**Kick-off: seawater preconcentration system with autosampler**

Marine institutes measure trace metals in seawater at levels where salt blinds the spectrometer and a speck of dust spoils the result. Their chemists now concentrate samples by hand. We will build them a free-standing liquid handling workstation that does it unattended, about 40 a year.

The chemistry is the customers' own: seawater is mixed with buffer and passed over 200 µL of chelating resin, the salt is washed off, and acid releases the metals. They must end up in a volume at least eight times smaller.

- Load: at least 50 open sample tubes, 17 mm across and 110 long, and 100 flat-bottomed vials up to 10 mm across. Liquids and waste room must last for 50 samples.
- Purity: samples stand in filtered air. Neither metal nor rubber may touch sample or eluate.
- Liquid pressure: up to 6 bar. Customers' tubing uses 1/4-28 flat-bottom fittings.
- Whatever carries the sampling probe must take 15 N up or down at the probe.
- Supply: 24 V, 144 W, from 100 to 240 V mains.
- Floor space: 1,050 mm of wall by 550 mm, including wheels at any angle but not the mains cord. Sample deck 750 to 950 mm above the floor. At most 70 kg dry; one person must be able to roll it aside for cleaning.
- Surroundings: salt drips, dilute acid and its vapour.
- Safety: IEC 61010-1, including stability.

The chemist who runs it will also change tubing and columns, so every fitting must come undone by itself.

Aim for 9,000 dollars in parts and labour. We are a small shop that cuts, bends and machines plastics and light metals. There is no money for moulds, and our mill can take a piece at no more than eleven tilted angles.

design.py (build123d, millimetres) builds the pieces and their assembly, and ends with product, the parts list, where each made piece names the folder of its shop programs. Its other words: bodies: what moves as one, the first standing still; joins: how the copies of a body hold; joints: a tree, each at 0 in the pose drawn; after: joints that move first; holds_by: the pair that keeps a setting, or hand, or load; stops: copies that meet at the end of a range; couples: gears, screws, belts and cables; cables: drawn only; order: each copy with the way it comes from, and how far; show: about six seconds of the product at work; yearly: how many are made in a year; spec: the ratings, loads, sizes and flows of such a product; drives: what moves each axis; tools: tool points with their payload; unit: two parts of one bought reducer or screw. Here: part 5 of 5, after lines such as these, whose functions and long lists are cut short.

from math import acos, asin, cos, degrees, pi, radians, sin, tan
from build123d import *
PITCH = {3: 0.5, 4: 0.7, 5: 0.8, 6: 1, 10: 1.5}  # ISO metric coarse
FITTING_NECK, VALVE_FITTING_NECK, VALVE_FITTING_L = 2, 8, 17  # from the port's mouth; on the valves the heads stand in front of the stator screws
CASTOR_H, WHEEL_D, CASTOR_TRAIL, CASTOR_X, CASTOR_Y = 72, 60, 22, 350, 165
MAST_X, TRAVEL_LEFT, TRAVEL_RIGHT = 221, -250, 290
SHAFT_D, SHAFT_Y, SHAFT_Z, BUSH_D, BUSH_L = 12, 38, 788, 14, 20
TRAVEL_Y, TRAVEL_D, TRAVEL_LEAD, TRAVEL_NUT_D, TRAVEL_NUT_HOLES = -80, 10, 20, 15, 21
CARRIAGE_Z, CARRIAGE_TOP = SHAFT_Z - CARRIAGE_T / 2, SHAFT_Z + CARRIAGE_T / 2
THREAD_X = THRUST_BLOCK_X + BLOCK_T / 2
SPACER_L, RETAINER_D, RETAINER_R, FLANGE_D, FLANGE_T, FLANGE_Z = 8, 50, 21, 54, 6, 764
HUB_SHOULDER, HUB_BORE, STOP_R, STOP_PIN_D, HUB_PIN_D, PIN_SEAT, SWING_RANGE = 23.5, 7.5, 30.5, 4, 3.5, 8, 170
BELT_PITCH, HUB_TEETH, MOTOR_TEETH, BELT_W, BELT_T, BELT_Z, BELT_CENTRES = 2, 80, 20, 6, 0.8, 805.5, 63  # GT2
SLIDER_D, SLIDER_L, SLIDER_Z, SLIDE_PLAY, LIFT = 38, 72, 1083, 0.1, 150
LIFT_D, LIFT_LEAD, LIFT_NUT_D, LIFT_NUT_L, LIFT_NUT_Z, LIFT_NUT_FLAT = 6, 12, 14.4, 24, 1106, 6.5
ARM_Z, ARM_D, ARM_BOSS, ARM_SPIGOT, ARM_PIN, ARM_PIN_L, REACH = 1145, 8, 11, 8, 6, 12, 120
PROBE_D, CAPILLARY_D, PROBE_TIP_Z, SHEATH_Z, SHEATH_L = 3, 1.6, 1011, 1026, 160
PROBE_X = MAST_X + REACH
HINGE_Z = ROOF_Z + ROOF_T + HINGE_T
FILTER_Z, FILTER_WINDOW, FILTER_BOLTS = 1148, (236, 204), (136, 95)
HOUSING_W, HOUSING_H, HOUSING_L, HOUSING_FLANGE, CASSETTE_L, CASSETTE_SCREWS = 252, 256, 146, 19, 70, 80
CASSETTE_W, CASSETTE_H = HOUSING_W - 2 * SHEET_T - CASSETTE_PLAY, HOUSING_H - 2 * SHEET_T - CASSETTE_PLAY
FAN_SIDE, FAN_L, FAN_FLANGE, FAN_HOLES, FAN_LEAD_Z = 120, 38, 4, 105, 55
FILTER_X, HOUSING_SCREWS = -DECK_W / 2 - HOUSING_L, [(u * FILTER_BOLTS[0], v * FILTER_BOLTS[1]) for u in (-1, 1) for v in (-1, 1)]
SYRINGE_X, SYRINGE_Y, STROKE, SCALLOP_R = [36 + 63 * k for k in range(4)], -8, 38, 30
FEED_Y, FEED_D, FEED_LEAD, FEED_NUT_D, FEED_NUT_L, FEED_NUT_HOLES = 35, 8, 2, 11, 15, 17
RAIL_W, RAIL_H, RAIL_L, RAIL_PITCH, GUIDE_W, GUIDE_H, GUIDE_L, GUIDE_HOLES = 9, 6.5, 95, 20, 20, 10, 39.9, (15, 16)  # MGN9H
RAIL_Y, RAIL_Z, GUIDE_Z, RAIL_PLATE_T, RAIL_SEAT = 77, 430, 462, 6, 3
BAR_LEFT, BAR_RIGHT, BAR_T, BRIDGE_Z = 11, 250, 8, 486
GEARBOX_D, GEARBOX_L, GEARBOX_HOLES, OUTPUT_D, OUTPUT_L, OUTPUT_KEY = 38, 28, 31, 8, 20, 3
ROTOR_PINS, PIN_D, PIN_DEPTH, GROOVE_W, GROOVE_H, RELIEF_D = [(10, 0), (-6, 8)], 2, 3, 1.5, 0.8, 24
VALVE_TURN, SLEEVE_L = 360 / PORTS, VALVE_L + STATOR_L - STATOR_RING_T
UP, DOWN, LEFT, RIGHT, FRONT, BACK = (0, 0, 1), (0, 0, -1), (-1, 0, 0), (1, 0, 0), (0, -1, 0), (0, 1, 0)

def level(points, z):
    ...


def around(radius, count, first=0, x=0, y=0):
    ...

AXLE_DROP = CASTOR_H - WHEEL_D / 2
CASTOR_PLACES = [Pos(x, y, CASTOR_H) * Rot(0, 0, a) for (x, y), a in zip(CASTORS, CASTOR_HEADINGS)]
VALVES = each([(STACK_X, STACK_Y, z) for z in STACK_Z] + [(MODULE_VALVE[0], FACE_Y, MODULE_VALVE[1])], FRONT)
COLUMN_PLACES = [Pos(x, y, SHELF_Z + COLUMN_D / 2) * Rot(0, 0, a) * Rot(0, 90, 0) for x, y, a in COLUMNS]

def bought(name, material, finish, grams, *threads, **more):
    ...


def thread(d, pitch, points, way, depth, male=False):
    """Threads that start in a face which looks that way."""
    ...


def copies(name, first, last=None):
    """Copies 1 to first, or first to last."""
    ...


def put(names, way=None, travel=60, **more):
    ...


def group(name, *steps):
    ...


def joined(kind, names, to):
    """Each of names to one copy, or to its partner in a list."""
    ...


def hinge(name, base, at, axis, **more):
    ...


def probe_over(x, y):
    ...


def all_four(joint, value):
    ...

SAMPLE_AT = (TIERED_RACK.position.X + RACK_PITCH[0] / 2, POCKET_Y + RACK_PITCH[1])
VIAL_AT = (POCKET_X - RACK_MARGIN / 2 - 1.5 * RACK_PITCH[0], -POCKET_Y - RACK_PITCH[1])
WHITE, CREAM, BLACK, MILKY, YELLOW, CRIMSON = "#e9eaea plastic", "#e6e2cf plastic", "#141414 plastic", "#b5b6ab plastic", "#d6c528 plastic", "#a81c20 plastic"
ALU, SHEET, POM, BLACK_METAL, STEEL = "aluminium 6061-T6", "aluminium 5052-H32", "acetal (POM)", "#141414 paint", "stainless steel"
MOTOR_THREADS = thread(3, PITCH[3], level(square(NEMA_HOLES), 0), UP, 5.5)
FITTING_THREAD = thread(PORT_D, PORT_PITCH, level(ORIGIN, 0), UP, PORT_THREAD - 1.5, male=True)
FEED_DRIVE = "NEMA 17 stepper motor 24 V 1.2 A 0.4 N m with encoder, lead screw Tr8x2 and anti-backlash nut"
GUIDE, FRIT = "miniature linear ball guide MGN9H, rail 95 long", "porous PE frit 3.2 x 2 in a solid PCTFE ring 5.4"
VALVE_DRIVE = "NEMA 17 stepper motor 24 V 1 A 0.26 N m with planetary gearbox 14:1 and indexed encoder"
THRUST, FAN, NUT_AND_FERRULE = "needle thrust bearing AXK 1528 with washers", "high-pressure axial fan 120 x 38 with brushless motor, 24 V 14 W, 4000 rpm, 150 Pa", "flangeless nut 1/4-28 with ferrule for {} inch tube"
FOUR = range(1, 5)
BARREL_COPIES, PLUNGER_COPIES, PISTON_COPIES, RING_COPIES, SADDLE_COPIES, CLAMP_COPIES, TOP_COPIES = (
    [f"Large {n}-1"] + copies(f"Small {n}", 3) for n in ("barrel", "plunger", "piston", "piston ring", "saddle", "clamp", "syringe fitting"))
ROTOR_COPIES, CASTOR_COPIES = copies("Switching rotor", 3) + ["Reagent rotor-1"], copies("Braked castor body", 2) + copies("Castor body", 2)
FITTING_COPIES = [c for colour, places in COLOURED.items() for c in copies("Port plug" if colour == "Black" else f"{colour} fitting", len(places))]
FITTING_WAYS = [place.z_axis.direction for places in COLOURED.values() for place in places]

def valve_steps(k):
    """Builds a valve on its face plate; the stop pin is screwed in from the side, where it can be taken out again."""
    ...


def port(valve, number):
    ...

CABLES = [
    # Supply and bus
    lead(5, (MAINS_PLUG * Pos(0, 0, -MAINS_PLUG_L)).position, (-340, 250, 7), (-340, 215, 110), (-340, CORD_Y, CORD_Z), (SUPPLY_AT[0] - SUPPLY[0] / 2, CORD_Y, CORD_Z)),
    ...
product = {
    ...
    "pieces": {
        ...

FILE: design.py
        "Filter cassette": bought("ULPA filter cassette 248 x 252 x 70 with gasket", "PP", "#bdb592 plastic", 1300,  # its foam gasket, squeezed from 3 to 2, is drawn as part of it
                                  *[thread(4, PITCH[4], [(s * CASSETTE_SCREWS, way[1] * CASSETTE_H / 2, -CASSETTE_L / 2) for s in (-1, 1)], way, 11) for way in (FRONT, BACK)]),
        "Cassette sleeve": bought("steel spacer 4.2 x 6 x 3", "stainless steel 303", STEEL, 0.3),
        "Fan frame": bought(FAN, "PBT-GF30", BLACK, 270),
        "Fan impeller": bought(FAN, "PBT-GF30", BLACK, 90),
        "Syringe motor": bought(FEED_DRIVE, "steel", BLACK_METAL, 245, MOTOR_THREADS),
        "Syringe screw": bought(FEED_DRIVE, "stainless steel 303", STEEL, 85),
        "Syringe nut": bought(FEED_DRIVE, POM, BLACK, 3),
        "Valve motor": bought(VALVE_DRIVE, "steel", BLACK_METAL, 390, thread(3, PITCH[3], level(around(GEARBOX_HOLES / 2, 4, 45), 0), UP, 6)),
        "Valve shaft": bought(VALVE_DRIVE, "steel", STEEL, 30),
        "Thrust bearing": bought(THRUST, "bearing steel 100Cr6", STEEL, 8),
        "Thrust washer": bought(THRUST, "bearing steel 100Cr6", STEEL, 3),
        "Disc springs": bought("four disc springs DIN 2093 C 28 (28 x 14.2 x 0.8), 630 N as fitted", "stainless spring steel 301", STEEL, 11.5),
        **{name: bought("long-necked " + NUT_AND_FERRULE.format("1/16"), "PFA", finish, 1.3, FITTING_THREAD) for name, finish in (
            ("Red fitting", CRIMSON), ("Yellow fitting", YELLOW), ("Green fitting", "#2a9a3c plastic"), ("Blue fitting", "#1c2c74 plastic"), ("White fitting", WHITE))},
        **{name: bought(NUT_AND_FERRULE.format("1/16"), "PFA", WHITE, 1, FITTING_THREAD) for name in ("Small syringe fitting", "Column fitting")},
        **{name: bought("long-necked " + NUT_AND_FERRULE.format("1/8"), "PFA", finish, 1.3, FITTING_THREAD) for name, finish in (
            ("Wide yellow fitting", YELLOW), ("Wide red fitting", CRIMSON), ("Wide white fitting", WHITE))},
        "Large syringe fitting": bought(NUT_AND_FERRULE.format("1/8"), "PFA", WHITE, 1, FITTING_THREAD),
        "Well fitting": bought("long " + NUT_AND_FERRULE.format("1/8"), "PFA", WHITE, 1.7, FITTING_THREAD),
        "Port plug": bought("long-necked port plug 1/4-28", "PFA", BLACK, 1.3, FITTING_THREAD),
        "Resin bed": bought("chelating resin, 200 microlitres", "foam", CREAM, 0.2),
        "Frit": bought(FRIT, "foam", WHITE, 0.02),
        "Frit ring": bought(FRIT, "PCTFE", MILKY, 0.06),
        "Mixing tee": bought("PFA mixing tee with three nuts", "PFA", CREAM, 12),
        "Loop bottle": bought("wide-mouth PFA bottle 250 mL", "PFA", "clear", 45),
        "Sample loop": bought("coiled one-piece PFA sample loop 10 mL, its ends drawn down to 1/16 inch", "PFA", "#d5d2c6 plastic", 45),  # 5 m of tube, drawn as the coil's outline
        "Canister cap": bought("canister cap DIN 61", "HDPE", BLACK, 22, prop=True),
        "Reagent bottle": bought("wide-mouth bottle 2 L with tubing cap", "HDPE", MILKY, 160),
        "Reagent cap": bought("wide-mouth bottle 2 L with tubing cap", "PP", CREAM, 40),
        "Canister": bought("canister 5 L with tubing closure", "HDPE", "#a9a58f plastic", 270),
        "Power supply": bought("double-insulated, fused desktop power supply 100-240 V to 24 V 6 A in its wall bracket", "PC", BLACK, 780),
        "Loop clamp": bought("screw-down flat clamp for three 4 mm cables", "PA6", BLACK, 1.5),
        "Cord grip": bought("screw-down cord grip for a 5 mm cord", "PA6", BLACK, 4),
        "Mains plug": bought("flat two-pin mains plug EN 50075 on its cord", "PVC", BLACK, 25),
    },
    "bodies": {
        "frame": ["Cabinet shell-1"],
        "travel": ["Carriage-1", "Travel nut-1", "Sensor bracket-1", "Cable anchor-1", "Home sensor-2", "Outer spacer-1", "Bearing retainer-1", "Stop pin-1", "Swing motor-1", "Swing belt-1",
                   *copies("Guide bush", 4), *copies("Nut screw", 2), *copies("Bracket screw", 4), *copies("Hub bearing outer", 2), *copies("Retainer screw", 3), *copies("Swing motor screw", 4),
                   *copies("Swing sensor screw", 2), *copies("Swing sensor nut", 2), "Belt guard-1", *copies("Guard screw", 2)],
        "travel screw": ["Travel screw-1", "Travel rotor-1", "Coupling-1", *copies("Coupling set screw", 2), "Travel bearing inner-1", "Journal spacer-1", "Journal nut-1"],
        "swing": ["Hub-1", "Hub pin-1", "Inner spacer-1", "Hub pulley-1", "Pulley set screw-1", "Lift motor-1", "Mast-1", "Mast collar-1", "Mast cap-1", "Cap screw-1",
                  *copies("Hub bearing inner", 2), *copies("Lift motor screw", 4), *copies("Mast screw", 2)],
        "swing rotor": ["Swing rotor-1", "Motor pulley-1", "Pulley set screw-2"],
        "lift": ["Slider-1", "Lift nut-1", "Drive key-1", "Arm bracket-1", "Bracket thumbscrew-1", "Arm-1", "Arm thumbscrew-1", "Probe holder-1", "Probe collar-1", "Probe thumbscrew-1",
                 "Probe sheath-1", "Probe jacket-1", *copies("Key screw", 2)],
        "lift screw": ["Lift screw-1"],
        "door": ["Hood door-1", *copies("Door leaf", 5), *copies("Hinge screw", 11, 20), *copies("Hinge nut", 11, 20)],
        "fan": ["Fan impeller-1"],
        **{f"syringe {k}": [f"Plunger arm-{k}", f"Syringe nut-{k}", f"Guide block-{k}", f"Flag pin-{k}", f"Plunger screw-{k}", PLUNGER_COPIES[k - 1], PISTON_COPIES[k - 1], RING_COPIES[k - 1],
                            *copies("Nut screw", 2 * k + 1, 2 * k + 2), *copies("Guide screw", 4 * k - 3, 4 * k)] for k in FOUR},
        **{f"syringe screw {k}": [f"Syringe screw-{k}", f"Syringe bearing inner-{k}"] for k in FOUR},
        **{f"valve {k}": [f"Valve shaft-{k}", f"Valve driver-{k}", f"Thrust washer-{k}", f"Disc springs-{k}", f"Valve seal-{k}", f"Valve stop pin-{k}", f"Rotor pad-{k}", ROTOR_COPIES[k - 1],
                          *copies("Rotor pin", 2 * k - 1, 2 * k)] for k in FOUR},
        **{f"castor {k}": [CASTOR_COPIES[k - 1]] for k in FOUR},
        **{f"wheel {k}": [f"Castor wheels-{k}"] for k in FOUR},
    },
    "joins": [
        *joined("weld", ["Shelf-1", "Cabinet top-1", "Cabinet back-1"], "Cabinet shell-1"),  # hot-gas welds with PP rod
        *joined("weld", ["Shelf-1", "Cabinet top-1"], "Cabinet back-1"),  # along their whole rear edge
        *[[post, tier, "weld"] for post in copies("Rack post", 12) for tier in ["Rack floor-1", *copies("Rack tier", 2)]],
        *joined("press", copies("Deck insert", 6), "Deck-1"),  # knurled and set hot
        *joined("press", copies("Guide bush", 4) + ["Stop pin-1"], "Carriage-1"),  # polymer bushes come 0.1 oversize for an H7 bore and are drawn as fitted
        *joined("press", ["Travel bearing outer-1", "Travel bearing inner-1", "Tail bush-1"], ["Thrust block-1", "Travel screw-1", "Tail block-1"]),  # the inner ring is a push fit, clamped by spacer and nut
        *joined("press", copies("Hub bearing outer", 2), "Carriage-1"),  # a push fit, clamped by the retainer
        *joined("press", copies("Hub bearing inner", 2) + ["Hub pin-1"], "Hub-1"),  # the inner rings are a push fit, clamped by the pulley
        *joined("press", copies("Syringe bearing outer", 4), "Foot bar-1"),
        *joined("press", copies("Syringe bearing inner", 4), copies("Syringe screw", 4)),  # a push fit against the screw's shoulder
        *joined("press", copies("Flag pin", 4), copies("Plunger arm", 4)),
        *joined("press", copies("Rotor pin", 8), [f"Valve driver-{k}" for k in FOUR for _ in ROTOR_PINS]),
        *joined("press", copies("Board standoff", 4), "Module cover-1"),  # self-clinching
        *joined("press", copies("Board standoff", 5, 8), "Stack cover-1"),
        *joined("glue", ["Arm-1", "Probe collar-1"], "Probe holder-1"),  # epoxy
        ["Power plug-1", "Power jack-1", "press"],  # plugged in and held by the jack's contact spring
        ["Probe jacket-1", "Probe sheath-1", "press"],  # shrunk on hot
        *joined("glue", copies("Bumper", 2), copies("Shaft block", 2)),  # self-adhesive
        *joined("press", copies("Rubber foot", 8), ["Module base-1"] * 4 + ["Stack plate-1"] * 4),  # barbed stems
        *joined("snap", ["Main switch-1", "Tube grommet-1", "Fan grommet-1"], ["Connector plate-1", "Hood back-1", "Filter housing-1"]),
        *joined("snap", copies("Lead grommet", 4), "Rail plate-1"),
        *joined("stake", PISTON_COPIES, PLUNGER_COPIES),
        *joined("rests", copies("Rubber foot", 8) + copies("Column body", 2) + ["Mixing tee-1", "Loop bottle-1", "Canister cap-1"], "Shelf-1"),
        *joined("rests", copies("Low rack", 2) + copies("Rack post", 8) + ["Rack floor-1", "Vessel block-1"], "Deck-1"),
        *joined("rests", ["Sample bottle-1", "Standard bottle-1"], "Vessel block-1"),
        *joined("rests", copies("Reagent bottle", 3) + copies("Canister", 2), "Plinth-1"),
        ["Sample loop-1", "Loop bottle-1", "rests"],
    ],
    "joints": [
        {"name": "travel", "type": "slide", "on": "frame", "moves": "travel", "at": [MAST_X, 0, SHAFT_Z], "axis": RIGHT, "range": [TRAVEL_LEFT - MAST_X, TRAVEL_RIGHT - MAST_X], "after": {"swing": 90}},  # at the right end the arm must point away from the hood's side
        hinge("travel screw", "frame", (THREAD_X, TRAVEL_Y, SHAFT_Z), RIGHT),
        hinge("swing", "travel", (MAST_X, 0, CARRIAGE_TOP), UP, range=[-SWING_RANGE, SWING_RANGE]),
        hinge("swing rotor", "travel", (MAST_X - BELT_CENTRES, 0, CARRIAGE_TOP), UP),
        {"name": "lift", "type": "slide", "on": "swing", "moves": "lift", "at": [MAST_X, 0, LIFT_NUT_Z], "axis": UP, "range": [-LIFT, 0], "after": {"travel": -100}},
        hinge("lift screw", "swing", (MAST_X, 0, FLANGE_Z), UP),
        hinge("door", "frame", (0, 0, HINGE_Z), LEFT, range=[0, 180], holds_by=["Roof leaf-3", "Door leaf-3"]),  # five hinges hold 7.5 N m; the door's weight asks 5.9 at most
        hinge("fan", "frame", (FILTER_X + FAN_L / 2, 0, FILTER_Z), LEFT),  # blows through the filter into the hood
        *[{"name": f"syringe {k}", "type": "slide", "on": "frame", "moves": f"syringe {k}", "at": [x, RAIL_Y - RAIL_H / 2, GUIDE_Z], "axis": UP, "range": [0, STROKE]} for k, x in zip(FOUR, SYRINGE_X)],
        *[hinge(f"syringe screw {k}", "frame", (x, FEED_Y, BRIDGE_Z), UP) for k, x in zip(FOUR, SYRINGE_X)],
        *[hinge(f"valve {k}", "frame", place.position, FRONT, range=[0, VALVE_TURN]) for k, place in zip(FOUR, VALVES)],
        *[hinge(f"castor {k}", "frame", place.position, UP) for k, place in zip(FOUR, CASTOR_PLACES)],
        *[hinge(f"wheel {k}", f"castor {k}", (place * Pos(CASTOR_TRAIL, 0, -AXLE_DROP)).position, place.y_axis.direction,
                **({"holds_by": [CASTOR_COPIES[k - 1], f"Castor wheels-{k}"]} if k < 3 else {})) for k, place in zip(FOUR, CASTOR_PLACES)],
    ],
    "stops": [
        {"joint": "travel", "at": TRAVEL_LEFT - MAST_X, "between": ["Carriage-1", "Bumper-1"]},
        {"joint": "travel", "at": TRAVEL_RIGHT - MAST_X, "between": ["Carriage-1", "Bumper-2"]},
        {"joint": "lift", "at": -LIFT, "between": ["Drive key-1", "Mast-1"]},
        {"joint": "lift", "at": 0, "between": ["Drive key-1", "Mast-1"]},
        {"joint": "door", "at": 0, "between": ["Hood door-1", "Right side-1"]},
        {"joint": "door", "at": 180, "between": ["Door leaf-3", "Roof leaf-3"]},
        *[{"joint": f"valve {k}", "at": at, "between": [f"Valve stop pin-{k}", f"Valve body-{k}"]} for k in FOUR for at in (0, VALVE_TURN)],
    ],
    "couples": [
        {"follows": "travel screw", "drive": "travel", "ratio": -360 / TRAVEL_LEAD, "between": ["Travel screw-1", "Travel nut-1"], "unit": True},
        {"follows": "swing rotor", "drive": "swing", "between": ["Motor pulley-1", "Hub pulley-1"], "belt": "Swing belt-1"},
        {"follows": "lift screw", "drive": "lift", "ratio": -360 / LIFT_LEAD, "between": ["Lift screw-1", "Lift nut-1"], "unit": True},
        *[{"follows": f"syringe screw {k}", "drive": f"syringe {k}", "ratio": -360 / FEED_LEAD, "between": [f"Syringe screw-{k}", f"Syringe nut-{k}"], "unit": True} for k in FOUR],
    ],
    "drives": [
        {"joint": "travel", "by": ["Travel motor-1", "Travel rotor-1"], "rated": 40, "peak": 70, "speed": 250},
        {"joint": "swing", "by": ["Swing motor-1", "Swing rotor-1"], "rated": 0.8, "peak": 1.4, "speed": 180},
        {"joint": "lift", "by": ["Lift motor-1", "Lift screw-1"], "rated": 15, "peak": 35, "speed": 150},
        {"joint": "fan", "by": ["Fan frame-1", "Fan impeller-1"], "rated": 0.02, "peak": 0.03, "speed": 24000},
        {"joint": "syringe 1", "by": ["Syringe motor-1", "Syringe screw-1"], "rated": 230, "peak": 340, "speed": 10},  # 6 bar ask 188 N and the seal 20
        *[{"joint": f"syringe {k}", "by": [f"Syringe motor-{k}", f"Syringe screw-{k}"], "rated": 65, "peak": 95, "speed": 10} for k in FOUR[1:]],  # at their drivers' 0.35 A; 6 bar ask 47 N and the seal 10
        *[{"joint": f"valve {k}", "by": [f"Valve motor-{k}", f"Valve shaft-{k}"], "rated": 1.5, "peak": 2.8, "speed": 180} for k in FOUR],
    ],
    "tools": [{"on": "Probe jacket-1", "at": [PROBE_X, 0, PROBE_TIP_Z], "payload_kg": 0.05}],
    "cables": CABLES,
    "order": [  # set screws, the valves' stop pins, the journal nut, and the screws of motors, guides and lead-screw nuts go in with threadlocker
        put("Cabinet shell-1"),
        put("Shelf-1", BACK, 300),
        put("Cabinet top-1", UP),
        put("Cabinet back-1", BACK),
        put("Plinth-1", DOWN), put(copies("Castor bar", 2), DOWN),
        put(copies("Plinth screw", 10), DOWN),
        *[put([f"Castor stem-{k}", CASTOR_COPIES[k - 1], f"Castor wheels-{k}"], DOWN) for k in FOUR],
        group("carriage",
              put("Carriage-1"),
              put(["Guide bush-1", "Guide bush-2"], LEFT), put(["Guide bush-3", "Guide bush-4"], RIGHT),
              put("Stop pin-1", DOWN),
              put(["Hub bearing outer-1", "Hub bearing inner-1"], UP),
              put(["Outer spacer-1", "Inner spacer-1"], UP),
              put(["Hub bearing outer-2", "Hub bearing inner-2"], UP),
              put("Bearing retainer-1", UP), put(copies("Retainer screw", 3), UP),
              group("hub", put("Hub-1"), put("Hub pin-1", RIGHT), put(["Lift motor-1", "Lift screw-1"], DOWN, 420), put(copies("Lift motor screw", 4), UP, 100)),
              put("@hub", DOWN, 430),
              put(["Swing motor-1", "Swing rotor-1"], DOWN, 90), put(copies("Swing motor screw", 4), UP),
              put(["Hub pulley-1", "Motor pulley-1"], UP, 390), put(copies("Pulley set screw", 2), FRONT, 110),
              put("Swing belt-1", in_place="wound"),  # endless: laid round both pulleys, then tensioned by sliding the motor
              put("Lift nut-1", UP, 100),
              put("Mast-1", UP, 370), put("Mast collar-1", UP, 370), put("Mast screw-1", LEFT, 100), put("Mast screw-2", RIGHT),
              put("Belt guard-1", UP), put(copies("Guard screw", 2), UP),
              group("swing sensor", put("Sensor bracket-1"), put("Home sensor-2", FRONT), put(copies("Swing sensor screw", 2), FRONT), put(copies("Swing sensor nut", 2), BACK)),
              put("@swing sensor", BACK), put("Cable anchor-1", UP), put(copies("Bracket screw", 4), UP),
              put(["Travel screw-1", "Travel nut-1"], RIGHT, 620), put(copies("Nut screw", 2), RIGHT, 130),
              put(copies("Guide shaft", 2), RIGHT, 720),
              group("thrust block", put("Thrust block-1"), put(["Travel bearing outer-1", "Travel bearing inner-1"], RIGHT), put("Thrust cover-1", RIGHT), put(copies("Thrust cover screw", 2), RIGHT)),
              put("@thrust block", LEFT, 120),
              group("tail block", put("Tail block-1"), put("Tail bush-1", RIGHT)),
              put("@tail block", RIGHT),
              put("Shaft block-1", LEFT), put("Shaft block-2", RIGHT), put(copies("Shaft set screw", 2), UP),
              put("Bumper-1", path=[[10, 0, 0], [0, 0, 60]]), put("Bumper-2", path=[[-10, 0, 0], [0, 0, 60]]),
              put("Home sensor-1", BACK), put(copies("Sensor screw", 2), BACK)),

        group("autosampler",
              put("Base plate-1"), put("Drain nipple-1", DOWN),
              put(copies("Board spacer", 4), UP), put("Motion board-1", UP), put(copies("Spacer screw", 4), UP), put("Loop clamp-1", UP), put("Loop clamp screw-1", UP),
              put("Drip shield-1", UP), put(copies("Shield screw", 2), UP), put("Cable guide-1", UP, 80), put(copies("Cable guide screw", 2), UP, 80),
              put("@carriage", UP, 100), put(copies("Base screw", 8), DOWN),
              put("Journal spacer-1", LEFT, 120), put("Journal nut-1", LEFT, 120), put("Coupling-1", LEFT, 120),
              group("travel motor", put("Motor plate-1"), put(["Travel motor-1", "Travel rotor-1"], LEFT), put(copies("Motor screw", 4), RIGHT)),
              put("@travel motor", LEFT, 100), put(copies("Base screw", 9, 10), DOWN), put(copies("Coupling set screw", 2), UP),
              group("pumps", put("Pump frame-1"), put(copies("Rubber mount", 4), DOWN), put(copies("Frame screw", 4), UP), put(copies("Rinse pump", 2), BACK), put(copies("Pump screw", 4), BACK),
                    put(copies("Pump nut", 4), FRONT), put("Vacuum pump-1", UP), put(copies("Pump screw", 5, 6), UP), put(copies("Pump nut", 5, 6), DOWN)),
              put("@pumps", BACK, 120), put(copies("Mount screw", 4), DOWN),
              put("Body wall-1", UP, 480), put(copies("Base screw", 11, 16), DOWN),
              group("connectors", put("Connector plate-1"), put([*copies("Round socket", 4), "Fuse holder-1", "USB socket-1", "Power jack-1", "Main switch-1"], LEFT), put([*copies("Socket nut", 6), "Jack nut-1"], RIGHT)),
              put("@connectors", LEFT), put(copies("Panel screw", 4), LEFT),
              group("tower", put("Rinse tower-1"), put(copies("Well fitting", 3), DOWN)),
              group("deck", put("Deck-1"), put(copies("Deck insert", 6), DOWN), put(copies("Deck pillar", 6), DOWN), put("@tower", UP), put(copies("Tower screw", 2), DOWN, 150)),
              put("@deck", UP, 480), put(copies("Base screw", 17, 22), DOWN), put("Rear wall-1", BACK), put(copies("Rear wall screw", 4), BACK),
              put("Drive key-1", LEFT), put("Slider-1", UP, 110), put(copies("Key screw", 2), LEFT), put("Mast cap-1", UP), put("Cap screw-1", BACK),
              put("Arm bracket-1", RIGHT), put("Bracket thumbscrew-1", RIGHT),
              group("arm", put("Probe holder-1"), put("Arm-1", LEFT), put("Probe collar-1", UP)),
              put("@arm", RIGHT), put("Arm thumbscrew-1", UP),
              group("probe", put("Probe sheath-1"), put("Probe jacket-1", DOWN, 200)),
              put("@probe", UP, 200), put("Probe thumbscrew-1", path=[[-10, 0, 0], [0, 0, 40]])),
        put("@autosampler", UP),
        *[put(copies(name, 4), path=[[0, 0, -110], [0, -260, 0]]) for name in ("Cart washer", "Cart bolt")],
        put(["Power supply-1", "Cord grip-1"], BACK), put([*copies("Supply screw", 4), "Grip screw-1"], BACK),
        group("valve stack",
              put("Stack face-1"), *valve_steps(1), *valve_steps(2), *valve_steps(3),
              put("Stack plate-1", DOWN), put("Stack plate-2", UP), put(copies("Stack screw", 2), DOWN), put(copies("Stack screw", 3, 4), UP), put(copies("Rubber foot", 5, 8), DOWN),
              group("stack cover", put("Stack cover-1"), put(copies("Board standoff", 5, 8), LEFT), put("Motion board-3", path=[[5, 0, 0], [0, -140, 0]]), put(copies("Board screw", 5, 8), path=[[20, 0, 0], [0, -140, 0]]),
                    put("Round socket-7", RIGHT), put("Socket nut-9", path=[[-25, 0, 0], [0, -140, 0]])),
              put("@stack cover", BACK, 150), put(copies("Cover screw", 5, 6), LEFT), put(copies("Cover screw", 7, 8), RIGHT)),
        put("@valve stack", path=[[0, 0, 5], [80, 0, 0], [0, -280, 0]]),
        group("syringe drives",
              put("Motor bridge-1"),
              *[put([f"Syringe motor-{k}", f"Syringe screw-{k}"], UP, 100) for k in FOUR], put(copies("Motor screw", 5, 20), DOWN, 100),
              *[group(f"plunger arm {k}", put(f"Plunger arm-{k}"), put(f"Flag pin-{k}", RIGHT)) for k in FOUR],
              put([f"@plunger arm {k}" for k in FOUR], DOWN), put(copies("Syringe nut", 4), DOWN), put(copies("Nut screw", 3, 10), DOWN),
              group("foot bar", put("Foot bar-1"), *[put([f"Syringe bearing outer-{k}", f"Syringe bearing inner-{k}"], UP) for k in FOUR],
                    put(copies("Home sensor", 3, 6), UP), put(copies("Sensor screw", 3, 10), UP)),
              put("@foot bar", DOWN, 100),  # sleeves push the inner rings through the bar's holes; the screws stand on anvils with their rear ends
              group("guides", put("Rail plate-1"), put(copies("Lead grommet", 4), BACK), *[put([f"Guide rail-{k}", f"Guide block-{k}"], FRONT) for k in FOUR], put(copies("Rail screw", 12), FRONT)),
              put("@guides", BACK), put(copies("Bar screw", 7, 12), BACK), put(copies("Guide screw", 16), FRONT, 100)),
        group("syringe module",
              put("Module face-1"), *valve_steps(4),
              put("@syringe drives", BACK, 110), put(copies("Bar screw", 6), FRONT),
              *[group(f"syringe {k}", put(PLUNGER_COPIES[k - 1]), put(RING_COPIES[k - 1], UP), put(PISTON_COPIES[k - 1], UP), put(BARREL_COPIES[k - 1], UP), put(TOP_COPIES[k - 1], UP)) for k in FOUR],
              put(SADDLE_COPIES, FRONT), put([f"@syringe {k}" for k in FOUR], FRONT), put(CLAMP_COPIES, FRONT), put(copies("Clamp screw", 10), FRONT), put(copies("Plunger screw", 4), DOWN),
              put("Module base-1", DOWN), put(copies("Module base screw", 4), DOWN), put(copies("Rubber foot", 4), DOWN),
              group("module cover", put("Module cover-1"), put(copies("Board standoff", 4), BACK), put("Motion board-2", FRONT, 130), put(copies("Board screw", 4), FRONT, 130),
                    put(copies("Round socket", 5, 6), BACK), put(copies("Socket nut", 7, 8), FRONT, 130)),
              put("@module cover", BACK, 150), put(copies("Cover screw", 2), LEFT), put(copies("Cover screw", 3, 4), RIGHT),
              put("Module lid-1", BACK, 150), put(copies("Lid screw", 3), UP)),
        put("@syringe module", path=[[0, 0, 12], [-25, 0, 0], [0, -300, 0]]),
        *[put(name, path=[VALVE_FITTING_L * way, [35, -150, 0]]) for name, way in zip(FITTING_COPIES, FITTING_WAYS)],  # one by one, finger-tight
        *[group(f"column {k}", put(f"Column body-{k}"), put([f"Frit-{2 * k - 1}", f"Frit ring-{2 * k - 1}"], way), put(f"Column fitting-{2 * k - 1}", way), put(f"Resin bed-{k}", in_place="poured"),
                put([f"Frit-{2 * k}", f"Frit ring-{2 * k}"], -way), put(f"Column fitting-{2 * k}", -way)) for k, way in zip((1, 2), (place.z_axis.direction for place in COLUMN_PLACES))],
        put(["@column 1", "@column 2", "Mixing tee-1", "Canister cap-1", "Loop bottle-1"], path=[[0, 0, 5], [-35, 0, 0], [0, -200, 0]]),
        put("Sample loop-1", path=[[0, 0, 115], [0, -200, 0]]),
        put("Canister-1", path=[[0, 0, 50], [130, 0, 0], [0, -300, 0]]),
        put("Canister-2", path=[[0, 0, 50], [-130, 0, 0], [0, -300, 0]]),
        *[put([f"Reagent bottle-{k}", f"Reagent cap-{k}"], path=[[0, 0, 50], [0, -300, 0]]) for k in (1, 2, 3)],
        group("tiered rack", put("Rack floor-1"), put(copies("Rack post", 4), FRONT), put(copies("Rack tier", 2), BACK, 120), put(copies("Rack post", 5, 8), BACK),
              put(copies("Rack post", 9, 10), LEFT), put(copies("Rack post", 11, 12), RIGHT)),
        group("vessel block", put("Vessel block-1"), put(copies("Vessel peg", 2), DOWN)),
        put(["@tiered rack", *copies("Low rack", 2), "@vessel block"], UP, 100),
        put(["Sample bottle-1", "Standard bottle-1"], UP),
        put(["Left side-1", "Right side-1"], UP), put(copies("Side screw", 6), DOWN),
        put("Hood back-1", BACK), put(copies("Hood screw", 6), BACK), put("Tube grommet-1", FRONT, 330),
        group("filter", put("Filter housing-1"), put("Fan grommet-1", DOWN), put(["Fan frame-1", "Fan impeller-1"], RIGHT, 160),
              *[put(copies("Fan nut", k, k + 1), path=[[10, 0, 0], [0, y, 0], [150, 0, 0]]) for k, y in ((1, -25), (3, 25))], put(copies("Fan screw", 4), LEFT),
              put("Filter cassette-1", RIGHT, 90), put(copies("Cassette screw", 2), DOWN), put(copies("Cassette sleeve", 2), UP), put(copies("Cassette screw", 3, 4), UP)),
        put("@filter", LEFT), put(copies("Housing screw", 4), LEFT, 170), put(copies("Housing nut", 4), path=[[20, 0, 0], [0, 0, 300]]),
        group("lid", put("Hood roof-1"), *[put([f"Roof leaf-{k}", f"Door leaf-{k}"], UP) for k in range(1, 6)], put(copies("Hinge screw", 10), UP), put(copies("Hinge nut", 10), DOWN),
              put("Hood door-1", DOWN), put(copies("Hinge screw", 11, 20), UP), put(copies("Hinge nut", 11, 20), DOWN, 420)),
        put("@lid", UP, 420), put(copies("Hood screw", 7, 12), UP),
        put(copies("Blanking cap", 2), LEFT), put([*copies("Round plug", 2), "Power plug-1"], LEFT), put(["Round plug-3", "Round plug-4", "Mains plug-1"], BACK), put("Round plug-5", path=[[90, 0, 0], [0, 120, 0]]),
    ],
    "show": [
        {"move": {**probe_over(*SAMPLE_AT), "fan": 720}, "seconds": 1.2},
        {"move": {"lift": -135}, "seconds": 0.7},
        {"move": {"lift": 0, "valve 1": VALVE_TURN, "valve 2": VALVE_TURN, "valve 4": VALVE_TURN}, "seconds": 0.7},
        {"move": probe_over(PROBE_X, 0), "seconds": 1},
        {"move": {"lift": -90}, "seconds": 0.4},
        {"move": {"syringe 1": STROKE, "syringe 2": STROKE, "syringe 4": 2 * STROKE / 3}, "seconds": 0.6},
        {"move": {"valve 4": 0}, "seconds": 0.15},
        {"move": all_four("syringe", 0), "seconds": 0.4},
        {"move": {"valve 4": VALVE_TURN}, "seconds": 0.15},
        {"move": {"syringe 1": STROKE, "syringe 2": STROKE}, "seconds": 0.5},
        {"move": {"valve 2": 0, "valve 3": VALVE_TURN}, "seconds": 0.15},
        {"move": {"syringe 3": STROKE / 3}, "seconds": 0.3},
        {"move": {"lift": 0, "valve 3": 0}, "seconds": 0.4},
        {"move": probe_over(*VIAL_AT), "seconds": 0.8},
        {"move": {"lift": -125}, "seconds": 0.6},
        {"move": {"syringe 4": STROKE / 3}, "seconds": 0.3},
        {"move": {"lift": 0, **all_four("valve", 0)}, "seconds": 0.7},
        {"move": {**probe_over(PROBE_X, 0), **all_four("syringe", 0)}, "seconds": 0.8},
    ],
    "spec": {
        "size": [916, None, None],
        "grams": 55000,
        "volts": 24,
        "watts": 144,
        "loads": [{"on": "Probe holder-1", "newtons": 15, "way": way, "at": [PROBE_X, 0, ARM_Z]} for way in (UP, DOWN)] + [{"in": "Large barrel-1", "bar": 6}],
        "flows": [{"of": "water", "bar": 6, "in": (port(1, 0) * Pos(0, 0, -1)).position, "out": (port(1, 1) * Pos(0, 0, -1)).position, "open": {"valve 1": 0}, "shut": {"valve 1": VALVE_TURN}, "bore": 0.8}],
    },
}
